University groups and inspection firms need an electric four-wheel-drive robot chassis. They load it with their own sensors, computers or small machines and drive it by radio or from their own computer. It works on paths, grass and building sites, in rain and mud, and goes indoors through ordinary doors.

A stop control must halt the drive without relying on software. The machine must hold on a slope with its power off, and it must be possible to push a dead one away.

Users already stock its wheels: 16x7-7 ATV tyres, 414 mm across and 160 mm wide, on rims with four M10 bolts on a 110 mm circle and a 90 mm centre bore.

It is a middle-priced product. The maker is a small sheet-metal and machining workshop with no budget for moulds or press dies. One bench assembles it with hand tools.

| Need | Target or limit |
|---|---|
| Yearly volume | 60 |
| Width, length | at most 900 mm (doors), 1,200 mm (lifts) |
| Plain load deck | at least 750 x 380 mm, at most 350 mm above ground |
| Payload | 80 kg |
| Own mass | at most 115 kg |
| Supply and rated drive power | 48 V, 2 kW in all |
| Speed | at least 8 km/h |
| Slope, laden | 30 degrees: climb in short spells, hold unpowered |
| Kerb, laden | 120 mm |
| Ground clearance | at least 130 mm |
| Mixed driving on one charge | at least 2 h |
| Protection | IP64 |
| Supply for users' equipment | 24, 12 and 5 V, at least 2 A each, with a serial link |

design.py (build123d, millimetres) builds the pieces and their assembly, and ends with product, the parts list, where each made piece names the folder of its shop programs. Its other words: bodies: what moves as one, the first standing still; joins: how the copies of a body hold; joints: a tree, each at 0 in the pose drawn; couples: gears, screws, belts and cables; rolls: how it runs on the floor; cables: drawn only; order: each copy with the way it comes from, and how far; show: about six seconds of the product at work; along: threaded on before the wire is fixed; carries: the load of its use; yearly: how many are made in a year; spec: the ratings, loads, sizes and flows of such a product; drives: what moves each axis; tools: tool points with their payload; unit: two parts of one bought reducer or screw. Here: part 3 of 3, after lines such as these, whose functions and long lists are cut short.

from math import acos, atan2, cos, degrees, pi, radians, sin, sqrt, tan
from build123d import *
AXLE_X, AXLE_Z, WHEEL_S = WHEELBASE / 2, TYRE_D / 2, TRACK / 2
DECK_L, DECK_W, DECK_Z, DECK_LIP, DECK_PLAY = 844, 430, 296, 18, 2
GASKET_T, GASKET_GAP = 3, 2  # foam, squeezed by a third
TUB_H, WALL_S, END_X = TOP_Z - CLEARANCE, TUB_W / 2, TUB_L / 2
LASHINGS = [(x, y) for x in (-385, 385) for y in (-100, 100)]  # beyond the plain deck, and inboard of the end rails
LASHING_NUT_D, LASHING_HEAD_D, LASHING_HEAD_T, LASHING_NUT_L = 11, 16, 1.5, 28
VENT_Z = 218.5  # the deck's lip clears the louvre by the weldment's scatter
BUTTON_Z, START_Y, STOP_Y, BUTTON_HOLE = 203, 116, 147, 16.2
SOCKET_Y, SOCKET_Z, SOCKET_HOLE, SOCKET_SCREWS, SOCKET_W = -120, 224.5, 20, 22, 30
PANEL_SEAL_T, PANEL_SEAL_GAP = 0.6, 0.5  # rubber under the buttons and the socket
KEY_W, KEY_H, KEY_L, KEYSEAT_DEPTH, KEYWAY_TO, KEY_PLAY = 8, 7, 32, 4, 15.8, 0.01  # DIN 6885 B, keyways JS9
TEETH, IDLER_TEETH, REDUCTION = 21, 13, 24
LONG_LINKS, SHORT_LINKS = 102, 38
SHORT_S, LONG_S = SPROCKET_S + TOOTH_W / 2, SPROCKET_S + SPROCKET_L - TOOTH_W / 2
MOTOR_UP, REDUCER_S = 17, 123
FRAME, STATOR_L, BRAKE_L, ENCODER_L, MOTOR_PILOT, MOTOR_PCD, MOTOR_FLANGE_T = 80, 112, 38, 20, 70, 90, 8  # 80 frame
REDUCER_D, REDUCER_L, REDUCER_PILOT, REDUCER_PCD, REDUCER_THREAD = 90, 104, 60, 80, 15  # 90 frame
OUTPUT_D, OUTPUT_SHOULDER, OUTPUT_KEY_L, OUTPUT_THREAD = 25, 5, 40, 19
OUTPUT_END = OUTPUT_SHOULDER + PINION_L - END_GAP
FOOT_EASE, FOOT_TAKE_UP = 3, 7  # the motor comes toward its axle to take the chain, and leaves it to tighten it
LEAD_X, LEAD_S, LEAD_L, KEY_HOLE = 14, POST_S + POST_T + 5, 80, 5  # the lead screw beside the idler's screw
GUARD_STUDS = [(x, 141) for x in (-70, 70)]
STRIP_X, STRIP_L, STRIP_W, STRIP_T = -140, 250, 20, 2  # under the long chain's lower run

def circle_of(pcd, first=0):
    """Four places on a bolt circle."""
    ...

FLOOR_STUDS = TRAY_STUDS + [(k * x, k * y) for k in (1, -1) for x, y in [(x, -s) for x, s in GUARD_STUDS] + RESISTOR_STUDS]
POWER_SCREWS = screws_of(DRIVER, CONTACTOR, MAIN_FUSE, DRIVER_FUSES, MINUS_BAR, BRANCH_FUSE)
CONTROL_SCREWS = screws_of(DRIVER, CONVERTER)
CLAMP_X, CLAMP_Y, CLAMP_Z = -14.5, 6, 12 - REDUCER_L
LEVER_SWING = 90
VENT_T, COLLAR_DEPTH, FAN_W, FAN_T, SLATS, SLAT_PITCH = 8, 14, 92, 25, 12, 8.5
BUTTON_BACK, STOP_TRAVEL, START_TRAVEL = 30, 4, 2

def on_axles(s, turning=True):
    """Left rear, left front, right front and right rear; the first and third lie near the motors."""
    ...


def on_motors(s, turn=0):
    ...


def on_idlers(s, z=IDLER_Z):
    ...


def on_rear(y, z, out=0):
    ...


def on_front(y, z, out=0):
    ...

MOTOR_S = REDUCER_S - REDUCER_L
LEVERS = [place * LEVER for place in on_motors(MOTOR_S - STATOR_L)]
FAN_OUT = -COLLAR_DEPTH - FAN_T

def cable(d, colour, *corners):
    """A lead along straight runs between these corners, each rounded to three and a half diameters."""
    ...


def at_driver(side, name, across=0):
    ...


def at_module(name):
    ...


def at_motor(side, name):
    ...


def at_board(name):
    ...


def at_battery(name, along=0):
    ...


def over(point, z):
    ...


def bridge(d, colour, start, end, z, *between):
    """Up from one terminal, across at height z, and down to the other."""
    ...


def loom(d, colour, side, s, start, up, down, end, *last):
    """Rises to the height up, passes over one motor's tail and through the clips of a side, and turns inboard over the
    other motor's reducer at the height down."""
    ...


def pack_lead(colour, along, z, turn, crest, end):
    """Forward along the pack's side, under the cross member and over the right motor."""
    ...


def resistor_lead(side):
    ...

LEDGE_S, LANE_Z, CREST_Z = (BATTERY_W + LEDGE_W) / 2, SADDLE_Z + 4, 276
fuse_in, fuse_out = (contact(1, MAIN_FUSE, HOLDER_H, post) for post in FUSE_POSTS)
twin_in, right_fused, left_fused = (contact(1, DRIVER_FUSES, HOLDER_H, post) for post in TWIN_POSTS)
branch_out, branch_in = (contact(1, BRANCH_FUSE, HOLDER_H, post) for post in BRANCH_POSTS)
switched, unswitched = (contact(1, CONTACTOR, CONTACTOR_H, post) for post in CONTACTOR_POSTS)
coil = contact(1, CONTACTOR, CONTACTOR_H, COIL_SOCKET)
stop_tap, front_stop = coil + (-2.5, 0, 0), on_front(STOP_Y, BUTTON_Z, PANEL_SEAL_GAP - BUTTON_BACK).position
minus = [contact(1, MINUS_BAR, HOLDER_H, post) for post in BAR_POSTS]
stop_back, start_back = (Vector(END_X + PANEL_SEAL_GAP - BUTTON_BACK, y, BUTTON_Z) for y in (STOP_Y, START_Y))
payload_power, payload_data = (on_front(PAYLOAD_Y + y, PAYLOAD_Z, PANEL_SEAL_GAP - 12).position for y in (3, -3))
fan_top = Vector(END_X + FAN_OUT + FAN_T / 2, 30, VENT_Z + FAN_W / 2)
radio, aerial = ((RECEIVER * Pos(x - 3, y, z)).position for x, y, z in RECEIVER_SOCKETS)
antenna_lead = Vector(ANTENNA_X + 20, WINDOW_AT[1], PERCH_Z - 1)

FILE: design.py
CABLES = [
    pack_lead("red", 9, 258, -140, (-168, -55), fuse_in),
    pack_lead("black", -9, 247, -122, (-152, -25), minus[0]),
    bridge(9, "red", fuse_out + (-2, 0, 0), unswitched, 251),
    bridge(9, "red", switched, twin_in, 251),
    bridge(3, "red", fuse_out + (5, 0, 0), branch_in, 205),
    bridge(6.5, "red", right_fused, at_driver(1, "supply", -6), 238),
    bridge(6.5, "black", minus[3], at_driver(1, "supply", 6), 226),
    loom(6.5, "red", 0, 140, left_fused, 272, CREST_Z, at_driver(0, "supply", -6)),
    loom(6.5, "black", 0, 132.5, minus[1], 284.5, CREST_Z, at_driver(0, "supply", 6)),
    loom(3, "red", 0, 146, branch_out, 279, 284, at_module("in") + (-2, 2, 0)),
    loom(3, "black", 0, 149.5, minus[2], 283, 284, at_module("in") + (2, -2, 0)),
    cable(5, "black", (END_X + PANEL_SEAL_GAP - 18, SOCKET_Y, SOCKET_Z), (381, SOCKET_Y, SOCKET_Z), (381, SOCKET_Y, 274),
          (185, -117, 274), (150, -LEDGE_S, 247), over(at_battery("charge"), 247), at_battery("charge")),
    *[bridge(9, "orange", at_motor(side, "power"), at_driver(side, "motor"), 265) for side in (0, 1)],
    *[bridge(5, "green", at_motor(side, "encoder"), at_driver(side, "encoder"), 251, (282 * way, -30 * way))
      for side, way in enumerate((1, -1))],
    *[resistor_lead(side) for side in (0, 1)],
    bridge(4, "grey", at_module("board"), at_board("supply"), 215),
    bridge(3.5, "grey", at_board("left brake"), at_motor(0, "brake"), 260),
    loom(3.5, "grey", 1, 130.5, at_board("right brake"), 270, 283, at_motor(1, "brake")),
    loom(3.5, "grey", 1, 135, at_board("coil"), 275, 290, coil + (2, 0, 0)),
    cable(3, "yellow", stop_tap, over(stop_tap, 231), (front_stop.X + 14, stop_tap.Y, 231), front_stop + (14, 0, 0), front_stop),
    loom(5, "blue", 1, 140, at_module("payload"), 281, 281, payload_power, payload_power + (35, 0, 0)),
    loom(3.5, "blue", 1, 145, at_board("host"), 286, 281, payload_data, payload_data + (35, 0, 0)),
    loom(4, "violet", 1, 149.5, at_board("right CAN"), 290, 283, at_driver(1, "CAN")),
    bridge(4, "violet", at_board("left CAN"), at_driver(0, "CAN"), 226),
    bridge(3, "grey", at_board("fan"), fan_top, 281),
    *[cable(3.5, colour, plug, over(plug, BUTTON_Z), (plug.X, back.Y, BUTTON_Z), back)
      for colour, plug, back in (("yellow", at_board("stop"), stop_back), ("grey", at_board("start"), start_back))],
    bridge(3, "grey", at_board("radio"), radio, 280),
    cable(1.2, "black", aerial, over(aerial, 280), over(antenna_lead, 280), antenna_lead),
]

# ---------------------------------------------------------------- product

WHEELS, HANDS = ["left rear", "left front", "right front", "right rear"], ["left", "right"]
FORWARD, UP, DOWN, BACK = [0, -1, 0], [0, 0, 1], [0, 0, -1], [1, 0, 0]
OUT = [[0, -1, 0], [0, 1, 0]]  # out of the left and the right side
YELLOW, BLACK, ZINC, STEEL = "#f9b800 paint", "#33373d paint", "zinc steel", "steel"
S235, ALLOY, PLATE = "mild steel S235", "aluminium 5052-H32", "aluminium 6061-T6"
MOTOR = ("brushless servo motor 48 V 1000 W 3000 rpm, with 2500-line encoder and a 24 V 6 N m brake for emergency stops, "
         "with latching hand release")
REDUCER = "two-stage planetary reducer 24:1, 90 frame, 120 N m rated, 190 N m peak, with output bearings for 5500 N radial"
AXLE_BEARING = "double-row ball bearing 4205-2RS, 25x52x18, 14.6 kN static"
IDLER = f"idler sprocket 08B, {IDLER_TEETH} hardened teeth, on a sealed double-row ball bearing 3201"
SPROCKET = f"08B, {TEETH} hardened teeth, bored 25 H7 with keyway"
KEY = f"parallel key DIN 6885 B {KEY_W}x{KEY_H}x{KEY_L}"
CHAIN = "sealed heavy roller chain 428, 25 kN"
WHEEL = "ATV wheel, 16x7-7 tubeless tyre on a 4x110 steel rim, with valve"
FAN = "filter fan 116.5 mm, 24 V 7 W, IP54"
STOP = "emergency stop switch 16 mm, latching, normally closed, 5 A, IP65"
START = "push button switch 16 mm, latching, 5 A, IP65"
END_SCREW = ["Axle washer", "Lock washer", "Axle screw"]  # the outer ends' first, then the inner ends'


def nth(k, *names, each=1):
    """The copies that belong to the k-th axle or side."""
    return [f"{name}-{k * each + n + 1}" for name in names for n in range(each)]


def every(name, count):
    return nth(0, name, each=count)


def put(copies, way, travel):
    return {"put": copies, "from": way, "travel": travel}


def made(name, material, finish):
    return {name: {"folder": name.lower().replace(" ", "_"), "material": material, "finish": finish}}


def bought(what, material, finish, grams, **more):
    return {"bought": what, "material": material, "finish": finish, "grams": grams, **more}


def tapped(d, pitch, spots, start, end, male=False):
    return [{"male": male, "d": d, "pitch": pitch, "from": [x, y, start], "to": [x, y, end]} for x, y in spots]

def hinge(name, place, **more):
    return {"name": name, "type": "hinge", "on": "chassis", "moves": name, "at": list(place.position), "axis": FORWARD, **more}


def pad_and_post(k):
    way = 1 - 2 * k
    return [{"group": f"{HANDS[k]} pad", "steps": [{"put": nth(k, "Motor pad")}, put(nth(k, "Jack lug"), UP, 20)]},
            {"put": [f"@{HANDS[k]} pad"], "path": [[5 * way, 25 * way, 0], [0, 0, 160]]},
            {"group": f"{HANDS[k]} post", "steps": [{"put": nth(k, "Idler post")}, put(nth(k, "Post rib"), OUT[k], 20)]},
            {"put": [f"@{HANDS[k]} post"], "path": [[0, 30 * way, 0], [0, 0, 150]]}]


def idler_unit(k):
    """The slider goes behind its post with the lead screw in it, below the rivet nut."""
    inward, way = OUT[1 - k], 1 - 2 * k
    return [{"put": nth(k, "Wear strip"), "path": [[-122 * way, 0, 0], [0, 0, 150]]},
            {"group": f"{HANDS[k]} slider", "steps": [{"put": nth(k, "Idler slider")}, put(nth(k, "Lead screw"), UP, 70)]},
            {"put": [f"@{HANDS[k]} slider"], "path": [[0, 0, -16], [40 * way, 0, 0], [0, 40 * way, 0], [0, 0, 110]]},
            put(nth(k, "Idler spacer"), inward, 20), put(nth(k, "Idler sprocket", "Idler inner ring"), inward, 20),
            put(nth(k, "Idler screw"), inward, 50)]


def end_screw(k, way):
    return [put(nth(k, name), way, 30) for name in END_SCREW]


def axle_unit(k):
    out, inward = OUT[k // 2], OUT[1 - k // 2]
    return [{"group": f"{WHEELS[k]} axle", "steps": [
        {"put": nth(k, "Bearing housing")},
        put(nth(2 * k, "Bearing outer ring", "Bearing inner ring"), out, 100),
        put(nth(k, "Outer spacer"), out, 80), put(nth(k, "Inner spacer"), out, 80),
        put(nth(2 * k + 1, "Bearing outer ring", "Bearing inner ring"), out, 40),
        put(nth(k, "Circlip"), out, 20), put(nth(k, "Lip seal"), out, 20),
        put(nth(k, "Axle"), inward, 150), put(nth(k, "Seal sleeve"), out, 70),
        put(nth(k, "Sprocket key", "Hub key"), key_way(k), 20), put(nth(k, "Housing gasket"), inward, 80)]},
        put([f"@{WHEELS[k]} axle"], out, 90), put(nth(k, "Housing screw", each=4), out, 70),
        put(nth(k, "Axle sprocket"), inward, 36), *end_screw(4 + k, inward)]


def key_way(k):
    return list(Plane(on_axles(0)[k]).x_dir)


def gearmotor(k):
    out, inward, way = OUT[k], OUT[1 - k], 1 - 2 * k
    return [{"group": f"{HANDS[k]} gearmotor", "steps": [
                {"put": nth(k, "Reducer case", "Reducer output", "Reducer input")},
                put(nth(k, "Motor stator", "Motor rotor", "Motor brake", "Brake lever", "Motor encoder"), inward, 45),
                put(nth(k, "Motor screw", each=4), inward, 180), put(nth(k, "Clamp screw"), UP, 50),
                put(nth(k, "Motor bracket"), out, 130),
                put(nth(k, "Reducer screw", each=4), out, 60), put(nth(k, "Pinion"), out, 55),
                put(nth(k, "End washer"), out, 10), put(nth(k, "Pinion screw"), out, 25)]},
            {"put": [f"@{HANDS[k]} gearmotor"], "path": [[(FOOT_EASE - 0.1) * way, 0, 0], [0, 0, 150]]},
            put(nth(k, "Bracket washer", each=4), UP, 140), put(nth(k, "Bracket screw", each=4), UP, 150),
            {"group": f"{HANDS[k]} jack", "steps": [{"put": nth(k, "Jack screw")}, put(nth(k, "Jack nut"), [-way, 0, 0], 20)]},
            put([f"@{HANDS[k]} jack"], [way, 0, 0], 16),
            # Each chain is laid round its sprockets and closed with its joining link
            {"put": nth(k, "Short chain", "Long chain"), "in_place": "wound"},
            {"group": f"{HANDS[k]} guard", "steps": [
                {"put": nth(k, "Chain guard")}, put(nth(k, "Loom clip", each=2), inward, 20)]},
            put([f"@{HANDS[k]} guard"], UP, 150), put(nth(k, "Guard nut", each=len(GUARD_STUDS)), UP, 150)]


def wheel_end(k):
    """The wheel is bolted to its hub on the bench; one screw then holds both on the axle."""
    out, inward = OUT[k // 2], OUT[1 - k // 2]
    return [{"group": f"{WHEELS[k]} hub", "steps": [
        {"put": nth(k, "Rim", "Tyre", "Valve base", "Valve stem")}, put(nth(k, "Hub"), inward, 90),
        put(nth(k, "Wheel bolt", each=4), out, 35), put(nth(k, "Wheel nut", each=4), inward, 25)]},
        put([f"@{WHEELS[k]} hub"], out, 120), *end_screw(k, out),
        put(nth(k, "Hub cap"), out, 10), put(nth(k, "Cap screw", each=4), out, 15)]


product = {
    "name": "4WD research robot chassis",
    "yearly": 60,
    "pieces": {
        **made("Tub", S235, YELLOW), **made("Front wall", S235, YELLOW), **made("Rear wall", S235, YELLOW),
        **made("Doubler", S235, YELLOW), **made("Motor pad", S235, YELLOW), **made("Cross member", S235, YELLOW),
        **made("Jack lug", S235, YELLOW), **made("Idler post", S235, YELLOW), **made("Post rib", S235, YELLOW),
        **made("End rail", S235, YELLOW), **made("Shelf rail", S235, YELLOW), **made("Antenna shelf", "PC", "clear"),
        **made("Deck", ALLOY, BLACK), **made("Hood", ALLOY, BLACK), **made("Deck gasket", "foam", "black foam"),
        **made("Radio window", "PC", "#1f2226 plastic"), **made("Rating plate", "PET", "white plastic"),
        **made("Outlet filter", "foam", "grey foam"), **made("Hood pad", "foam", "#e9e6d8 foam"),
        **made("Bearing housing", PLATE, "aluminium"), **made("Housing gasket", "card", "card"),
        **made("Axle", "alloy steel 42CrMo4", "blackened steel"), **made("Inner spacer", "steel C45", STEEL),
        **made("Outer spacer", PLATE, "aluminium"), **made("Seal sleeve", "stainless steel 304", "stainless steel"),
        **made("Hub", "steel C45", ZINC), **made("Hub cap", ALLOY, "aluminium"),
        **made("End washer", S235, ZINC), **made("Motor bracket", S235, ZINC), **made("Chain guard", ALLOY, "aluminium"),
        **made("Idler slider", S235, ZINC), **made("Idler spacer", "free-cutting steel 11SMnPb30", ZINC),
        **made("Battery tray", ALLOY, "aluminium"), **made("Battery strap", S235, ZINC),
        **made("Battery cushion", "foam", "black foam"),
        **made("Power plate", PLATE, "aluminium"), **made("Control plate", PLATE, "aluminium"),
        **made("Control board", "FR4", "green plastic"),

        "Tyre": bought(WHEEL, "rubber NR", "black rubber", 3500),
        "Rim": bought(WHEEL, "steel", "#d5d9dc paint", 1730),
        "Valve base": bought(WHEEL, "rubber EPDM", "black rubber", 2),
        "Valve stem": bought(WHEEL, "brass", "brass", 7),
        "Motor stator": bought(MOTOR, "aluminium", "black paint", 2100),
        "Motor rotor": bought(MOTOR, "steel", STEEL, 950),
        "Motor brake": bought(MOTOR, "steel", "dark grey paint", 950),
        "Brake lever": bought(MOTOR, "steel", "red paint", 20),
        "Motor encoder": bought(MOTOR, "PA6-GF30", "black plastic", 130),
        "Reducer case": bought(REDUCER, "steel", "aluminium", 2200,
                               threads=tapped(6, 1, circle_of(REDUCER_PCD, 45), 0, -REDUCER_THREAD)
                               + tapped(5, 0.8, circle_of(MOTOR_PCD, 45), -REDUCER_L, 12 - REDUCER_L)),
        "Reducer output": bought(REDUCER, "steel", STEEL, 1200,
                                 threads=tapped(8, 1.25, [(0, 0)], OUTPUT_END, OUTPUT_END - OUTPUT_THREAD)),
        "Reducer input": bought(REDUCER, "steel", STEEL, 240, threads=[
            {"male": False, "d": 4, "pitch": 0.7, "from": [CLAMP_X, -1, CLAMP_Z], "to": [CLAMP_X, -16, CLAMP_Z]}]),
        "Axle sprocket": bought(f"sprocket {SPROCKET}", "steel C45", "blackened steel", 570),
        "Pinion": bought(f"double sprocket for two single chains {SPROCKET}", "steel C45", "blackened steel", 930),
        "Idler sprocket": bought(IDLER, "steel C45", "blackened steel", 130),
        "Idler inner ring": bought(IDLER, "bearing steel 100Cr6", STEEL, 18),
        "Long chain": bought(f"{CHAIN}, {LONG_LINKS} links", "steel", "blackened steel", 1150),
        "Short chain": bought(f"{CHAIN}, {SHORT_LINKS} links", "steel", "blackened steel", 430),
        "Wear strip": bought(f"self-adhesive nylon wear strip {STRIP_W}x{STRIP_T}", "PA6", "white plastic", 11),
        "Bearing inner ring": bought(AXLE_BEARING, "bearing steel 100Cr6", STEEL, 55),
        "Bearing outer ring": bought(AXLE_BEARING, "bearing steel 100Cr6", STEEL, 105),
        "Circlip": bought("circlip DIN 472 52x2", "spring steel", "blackened steel", 9, flexible=True),
        "Lip seal": bought("shaft seal 32x52x7", "rubber NBR", "black rubber", 14),
        "Sprocket key": bought(KEY, "steel", STEEL, 14), "Hub key": bought(KEY, "steel", STEEL, 14),
        "Battery": bought("lithium-ion battery pack 48 V 30 Ah, 120 A peak, 40 A regenerative, with BMS protection, thermistor, "
                          "a fused charging port and a handle", "steel", "#27508f paint", 11000),
        "Motor driver": bought("brushless servo driver 48 V 40 A, 80 A peak, CAN, with enable and thermistor inputs and brake chopper",
                               "aluminium", "black paint", 420),
        "Brake resistor": bought("aluminium-cased brake resistor 2.2 ohm 200 W, 1.5 kW for 10 s, with built-in thermistor",
                                 "aluminium", "aluminium", 350),
        "Power module": bought("DC-DC power module, 48 V to 24 V 5 A, 12 V 5 A and 5 V 3 A", "aluminium", "aluminium", 280),
        "Contactor": bought("DC contactor 48 V 150 A with precharge, 24 V coil", "PBT-GF30 V0", "#e8e4d8 plastic", 330),
        "Main fuse": bought("MIDI fuse 125 A 58 V in its holder", "PA6-GF30 V0", "black plastic", 55),
        "Driver fuses": bought("two MIDI fuses 60 A 58 V in a twin holder", "PA6-GF30 V0", "black plastic", 90),
        "Branch fuse": bought("blade fuse 10 A 58 V in its holder", "PA6-GF30 V0", "red plastic", 20),
        "Minus bar": bought("terminal bar, four studs, 150 A", "PA6-GF30 V0", "black plastic", 80),
        "Receiver": bought("radio receiver 2.4 GHz, SBUS, 5 V", "ABS", "black plastic", 15),
        "Antenna": bought("self-adhesive antenna 2.4 GHz", "PET", "black plastic", 2),
        "Loom clip": bought("self-adhesive cable clip", "PA6", "white plastic", 3),
        "Vent louvre": bought(FAN, "ABS", "white plastic", 65),
        "Vent mat": bought(FAN, "foam", "grey foam", 4), "Vent seal": bought(FAN, "foam", "black foam", 1),
        "Fan frame": bought(FAN, "PBT-GF30", "black plastic", 75),
        "Fan impeller": bought(FAN, "PBT-GF30", "black plastic", 25),
        "Stop switch": bought(STOP, "stainless steel 304", "chrome", 20, threads=tapped(16, 1, [(0, 0)], 0, -12, True)),
        "Stop mushroom": bought(STOP, "PC", "#e0262c plastic", 8),
        "Start switch": bought(START, "stainless steel 304", "chrome", 16, threads=tapped(16, 1, [(0, 0)], 0, -12, True)),
        "Start button": bought(START, "PC", "#1fa363 plastic", 2),
        "Panel nut": bought("panel nut M16x1", "brass", "chrome", 3, threads=tapped(16, 1, [(0, 0)], 0, 3)),
        "Charge socket": bought("flanged charging socket, 3 female poles, 10 A, sealed rear", "PA6-GF30 V0", "black plastic", 18),
        "Payload socket": bought("angled M16 panel socket IEC 61076-2-106, 8 female poles of 5 A, sealed when unplugged",
                                 "zinc", "chrome", 30, threads=tapped(16, 1, [(0, 0)], 0, -12, True)),
        "Socket seal": bought("flat seal for the socket's flange", "rubber EPDM", "black rubber", 0.5),
        "Button seal": bought("flat seal 16x18x0.6", "rubber EPDM", "black rubber", 0.05),
        "Rivet nut": bought("closed-end rivet nut M5, with a 2 mm spacer head", "steel", ZINC, 3,
                            threads=tapped(5, 0.8, [(0, 0)], GASKET_GAP, -14)),
        "Lashing nut": bought("closed-end rivet nut M8", "steel", ZINC, 13,
                              threads=tapped(8, 1.25, [(0, 0)], LASHING_HEAD_T, 3 - LASHING_NUT_L)),
        "Floor stud": {"bought": "STUD M6x16"}, "Board standoff": {"bought": "STANDOFF M3x12"},
        "Deck screw": {"bought": "ISO7380 M5x12", "finish": "stainless steel"},
        "Wheel bolt": {"bought": "ISO7380 M10x30", "finish": "blackened steel"},
        "Wheel nut": {"bought": "ISO7040 M10", "finish": "blackened steel"},
        "Cap screw": {"bought": "ISO10642 M3x8", "finish": "stainless steel"},
        "Socket screw": {"bought": "ISO7045 M3x8", "finish": "stainless steel"}, "Socket nut": {"bought": "CLINCH M3"},
        "Housing screw": {"bought": "ISO4762 M8x20", "finish": "stainless steel"},
        "Bracket screw": {"bought": "ISO4762 M8x20"}, "Guide dowel": {"bought": "ISO2338 8x20"},
        "Jack screw": {"bought": "ISO4017 M6x25"}, "Jack nut": {"bought": "ISO4032 M6"},
        "Idler screw": {"bought": "ISO4017 M12x40"},
        "Lead screw": bought("fully threaded socket screw M5x80", "steel", ZINC, 12,
                             threads=tapped(5, 0.8, [(0, 0)], 0, -LEAD_L, True)),
        "Reducer screw": {"bought": "ISO10642 M6x20"}, "Motor screw": {"bought": "ISO4762 M5x16"},
        "Pinion screw": {"bought": "ISO4017 M8x20"}, "Plate screw": {"bought": "ISO4762 M5x12"},
        "Unit screw": {"bought": "ISO4762 M4x8"}, "Clamp screw": {"bought": "ISO4762 M4x16"},
        "Board screw": {"bought": "ISO4762 M3x6"},
        "Axle screw": {"bought": "ISO4017 M12x25"},
        "Axle washer": bought("hardened clamping washer DIN 6340 13x35x5", "steel", "blackened steel", 32),
        "Lock washer": bought("wedge-lock washer pair M12, 13x19.5x2", "steel", ZINC, 3),
        "Guard nut": {"bought": "ISO7040 M6"}, "Strap nut": {"bought": "ISO7040 M6"}, "Resistor nut": {"bought": "ISO4032 M6"},
        "Bracket washer": {"bought": "ISO7089 M8"},
    },
    "bodies": {
        "chassis": ["Tub-1"],
        **{f"{name} wheel": nth(k, "Axle", "Inner spacer", "Seal sleeve", "Sprocket key", "Hub key", "Hub", "Hub cap", "Rim",
                                "Tyre", "Valve base", "Valve stem", "Axle sprocket")
           + nth(k, *END_SCREW) + nth(4 + k, *END_SCREW) + nth(k, "Bearing inner ring", each=2)
           + nth(k, "Cap screw", "Wheel bolt", "Wheel nut", each=4) for k, name in enumerate(WHEELS)},
        **{f"{hand} pinion": nth(k, "Reducer output", "Pinion", "End washer", "Pinion screw") for k, hand in enumerate(HANDS)},
        **{f"{hand} rotor": nth(k, "Motor rotor", "Reducer input", "Clamp screw") for k, hand in enumerate(HANDS)},
        **{f"{hand} idler": nth(k, "Idler sprocket") for k, hand in enumerate(HANDS)},
        **{f"{hand} release": nth(k, "Brake lever") for k, hand in enumerate(HANDS)},
        "fan": ["Fan impeller-1"], "stop": ["Stop mushroom-1"], "front stop": ["Stop mushroom-2"], "start": ["Start button-1"],
    },
    "joins": [
        # MIG on the tub, TIG on the hood, all before coating
        *[[piece, "Tub-1", "weld"] for piece in nth(0, "Front wall", "Rear wall") + nth(0, "Doubler", "Shelf rail", each=4)
          + nth(0, "Motor pad", "Idler post", "Post rib", "Cross member", "End rail", each=2)],
        *[[*nth(k, *pair), "weld"] for pair in (("Jack lug", "Motor pad"), ("Post rib", "Idler post")) for k in range(2)],
        ["End rail-1", "Front wall-1", "weld"], ["End rail-2", "Rear wall-1", "weld"], ["Hood-1", "Deck-1", "weld"],
        *[[nut, sheet, "crimp"] for nut, sheet in zip(every("Rivet nut", 12), ["Tub-1"] * 10 + every("End rail", 2))],
        *[[nut, "Deck-1", "crimp"] for nut in every("Lashing nut", len(LASHINGS))],
        *[[piece, "Tub-1", "press"] for piece in every("Floor stud", len(FLOOR_STUDS))],
        *[[piece, "Control plate-1", "press"] for piece in every("Board standoff", 4)],
        *[[piece, "Rear wall-1", "press"] for piece in every("Socket nut", 4)],
        # k6 under the inner rings; the outer rings slide into H7, between shoulder, spacer and circlip
        *[[f"Bearing inner ring-{k + 1}", f"Axle-{k // 2 + 1}", "press"] for k in range(8)],
        *[[*nth(k, "Lip seal", "Bearing housing"), "press"] for k in range(4)],
        *[[f"Guide dowel-{k + 1}", f"Motor pad-{k // 2 + 1}", "press"] for k in range(4)],
        *[[*nth(k, "Reducer input", "Motor rotor"), "clamp"] for k in range(2)],
        ["Vent louvre-1", "Rear wall-1", "snap"],
        # self-adhesive
        *[[f"Loom clip-{k + 1}", f"Chain guard-{k // 2 + 1}", "glue"] for k in range(4)],
        *[[piece, "Tub-1", "glue"] for piece in ["Deck gasket-1", *every("Wear strip", 2)]],
        ["Radio window-1", "Deck-1", "glue"], ["Hood pad-1", "Hood-1", "glue"],
        ["Antenna shelf-1", "Tub-1", "glue"], ["Antenna-1", "Antenna shelf-1", "glue"],
        ["Rating plate-1", "Front wall-1", "glue"], ["Outlet filter-1", "Front wall-1", "glue"],
        ["Battery cushion-1", "Battery tray-1", "glue"], ["Receiver-1", "Rear wall-1", "glue"],
    ],
    "joints": [
        *[hinge(f"{name} wheel", place) for name, place in zip(WHEELS, on_axles(WHEEL_S))],
        *[hinge(f"{hand} pinion", place) for hand, place in zip(HANDS, on_motors(REDUCER_S))],
        *[hinge(f"{hand} rotor", place) for hand, place in zip(HANDS, on_motors(MOTOR_S))],
        *[hinge(f"{hand} idler", place) for hand, place in zip(HANDS, on_idlers(LONG_S))],
        # The fan has a motor of its own, and each brake lever and button its own spring and latch.
        *[hinge(f"{hand} release", LEVERS[k], axis=UP, range=[0, LEVER_SWING], holds_by=nth(k, "Brake lever", "Motor brake"))
          for k, hand in enumerate(HANDS)],
        hinge("fan", on_rear(0, VENT_Z, FAN_OUT + FAN_T / 2), axis=BACK),
        hinge("stop", on_rear(STOP_Y, BUTTON_Z), type="slide", axis=BACK, range=[-STOP_TRAVEL, 0],
              holds_by=["Stop mushroom-1", "Stop switch-1"]),
        hinge("front stop", on_front(STOP_Y, BUTTON_Z), type="slide", axis=[-1, 0, 0], range=[-STOP_TRAVEL, 0],
              holds_by=["Stop mushroom-2", "Stop switch-2"]),
        hinge("start", on_rear(START_Y, BUTTON_Z), type="slide", axis=BACK, range=[-START_TRAVEL, 0],
              holds_by=["Start button-1", "Start switch-1"]),
    ],
    "couples": [couple for k, hand in enumerate(HANDS) for couple in (
        {"follows": f"{hand} pinion", "drive": f"{WHEELS[2 * k]} wheel", "ratio": 1,
         "between": nth(k, "Pinion") + nth(2 * k, "Axle sprocket"), "belt": f"Short chain-{k + 1}"},
        {"follows": f"{WHEELS[2 * k + 1]} wheel", "drive": f"{hand} pinion", "ratio": 1,
         "between": nth(2 * k + 1, "Axle sprocket") + nth(k, "Pinion"), "belt": f"Long chain-{k + 1}"},
        # The chain isn't crossed: the idler meshes with its back and so turns the other way
        {"follows": f"{hand} idler", "drive": f"{hand} pinion", "ratio": -TEETH / IDLER_TEETH,
         "between": nth(k, "Idler sprocket", "Pinion"), "belt": f"Long chain-{k + 1}", "crossed": True},
        {"follows": f"{hand} rotor", "drive": f"{hand} pinion", "ratio": REDUCTION,
         "between": nth(k, "Reducer input", "Reducer output"), "unit": True})],
    # 3.2 N m at 3000 rpm through 24:1 at 92%: 70 N m and 9.8 km/h. The drivers limit the peak to 6.8 N m, at which a chain
    # pulls 3.5 kN. Laden, a 30 degree slope asks 93 N m a side and a turn on the spot about 100, both for short spells;
    # the brake holds 144.
    "drives": [{"joint": f"{WHEELS[2 * k]} wheel", "by": nth(k, "Motor stator", "Motor rotor"), "rated": 70, "peak": 150,
                "speed": 750, "brake": True} for k in range(2)],
    "rolls": {"along": [-1, 0, 0], "wheels": [[f"{name} wheel", f"Tyre-{k + 1}"] for k, name in enumerate(WHEELS)]},
    "tools": [{"on": "Deck-1", "at": [0, 0, DECK_Z], "payload_kg": 80}],
    "carries": [{"on": ["Deck-1"], "newtons": 785}],
    "cables": CABLES,
    "order": [
        {"put": ["Tub-1"]},
        put(every("Floor stud", len(FLOOR_STUDS)), DOWN, 25), put(every("Shelf rail", 4), UP, 160),
        put(["Cross member-1"], BACK, 320), put(["Cross member-2"], [-1, 0, 0], 320),
        *[step for k in range(2) for step in pad_and_post(k)],
        put(every("Doubler", 2), OUT[1], 40), put(nth(1, "Doubler", each=2), OUT[0], 40),
        {"group": "tail", "steps": [{"put": ["Rear wall-1"]}, put(every("Socket nut", 4), [-1, 0, 0], 10)]},
        put(["Front wall-1"], [-1, 0, 0], 40), put(["@tail"], BACK, 40), put(every("End rail", 2), UP, 20),
        put(every("Rivet nut", 12), UP, 25), put(every("Guide dowel", 4), UP, 150),
        put(["Battery tray-1", *every("Brake resistor", 2)], UP, 150), put(every("Resistor nut", 4), UP, 150),
        *[step for k in range(2) for step in idler_unit(k)],
        *[step for k in range(4) for step in axle_unit(k)],
        *[step for k in range(2) for step in gearmotor(k)],
        {"group": "control bay", "steps": [
            {"put": ["Control plate-1"]}, put(every("Board standoff", 4), DOWN, 20),
            put(["Motor driver-1", "Power module-1", "Control board-1"], UP, 50),
            put(every("Unit screw", len(CONTROL_SCREWS)) + every("Board screw", 4), UP, 50)]},
        {"group": "power bay", "steps": [
            {"put": ["Power plate-1"]},
            put(["Motor driver-2", "Contactor-1", "Main fuse-1", "Driver fuses-1", "Minus bar-1", "Branch fuse-1"], UP, 70),
            put(every("Unit screw", len(CONTROL_SCREWS + POWER_SCREWS))[len(CONTROL_SCREWS):], UP, 70)]},
        put(["Button seal-3"], [-1, 0, 0], 10), put(["Payload socket-1"], [-1, 0, 0], 20), put(["Panel nut-3"], BACK, 30),
        put(["Button seal-4"], [-1, 0, 0], 10), put(["Stop switch-2", "Stop mushroom-2"], [-1, 0, 0], 40),
        put(["Panel nut-4"], BACK, 30),
        put(["Outlet filter-1"], BACK, 30),
        put(["@control bay"], UP, 150), put(["@power bay"], UP, 150), put(every("Plate screw", 8), UP, 150),
        put(["Vent louvre-1", "Vent seal-1", "Vent mat-1", "Fan frame-1", "Fan impeller-1"], BACK, 50),
        put(every("Button seal", 2) + ["Socket seal-1"], BACK, 10),
        put(["Stop switch-1", "Stop mushroom-1"], BACK, 40), put(["Panel nut-1"], [-1, 0, 0], 30),
        put(["Start switch-1", "Start button-1"], BACK, 40), put(["Panel nut-2"], [-1, 0, 0], 30),
        put(["Charge socket-1"], BACK, 30), put(every("Socket screw", 4), BACK, 20),
        put(["Receiver-1"], [-1, 0, 0], 45), put(["Rating plate-1"], [-1, 0, 0], 10),
        {"group": "aerial", "steps": [{"put": ["Antenna shelf-1"]}, put(["Antenna-1"], DOWN, 10)]},
        {"put": ["@aerial"], "path": [[0, 0, -5], [0, 70, 0], [0, 0, 40]]},
        put(["Battery cushion-1"], UP, 150), put(["Battery-1"], UP, 150),
        put(every("Battery strap", 2), UP, 150), put(every("Strap nut", 4), UP, 150),
        *[step for k in range(4) for step in wheel_end(k)],
        put(["Deck gasket-1"], UP, 10),
        {"group": "lid", "steps": [{"put": ["Deck-1"]}, put(["Hood-1"], [-1, 0, 0], 20), put(["Hood pad-1"], DOWN, 30),
                                   put(["Radio window-1"], UP, 10), put(every("Lashing nut", len(LASHINGS)), UP, 40)]},
        put(["@lid"], UP, 130), put(every("Deck screw", 12), UP, 20),
    ],
    "show": [
        {"move": {"start": -START_TRAVEL}, "seconds": 0.4},
        {"move": {"roll": 1400, "fan": 3600}, "seconds": 2.6},
        {"move": {"roll": 0, "fan": 7200}, "seconds": 2.6},
        {"move": {"stop": -STOP_TRAVEL}, "seconds": 0.4},
    ],
    "spec": {"size": [1044, 800, None], "grams": 103500, "volts": 48, "watts": 2000, "ip": 64,
             "loads": [{"joint": f"{WHEELS[2 * k]} wheel", "newton_metres": 150} for k in range(2)],
             "mates": [["Hub-1", "PCD 110"]]},
}
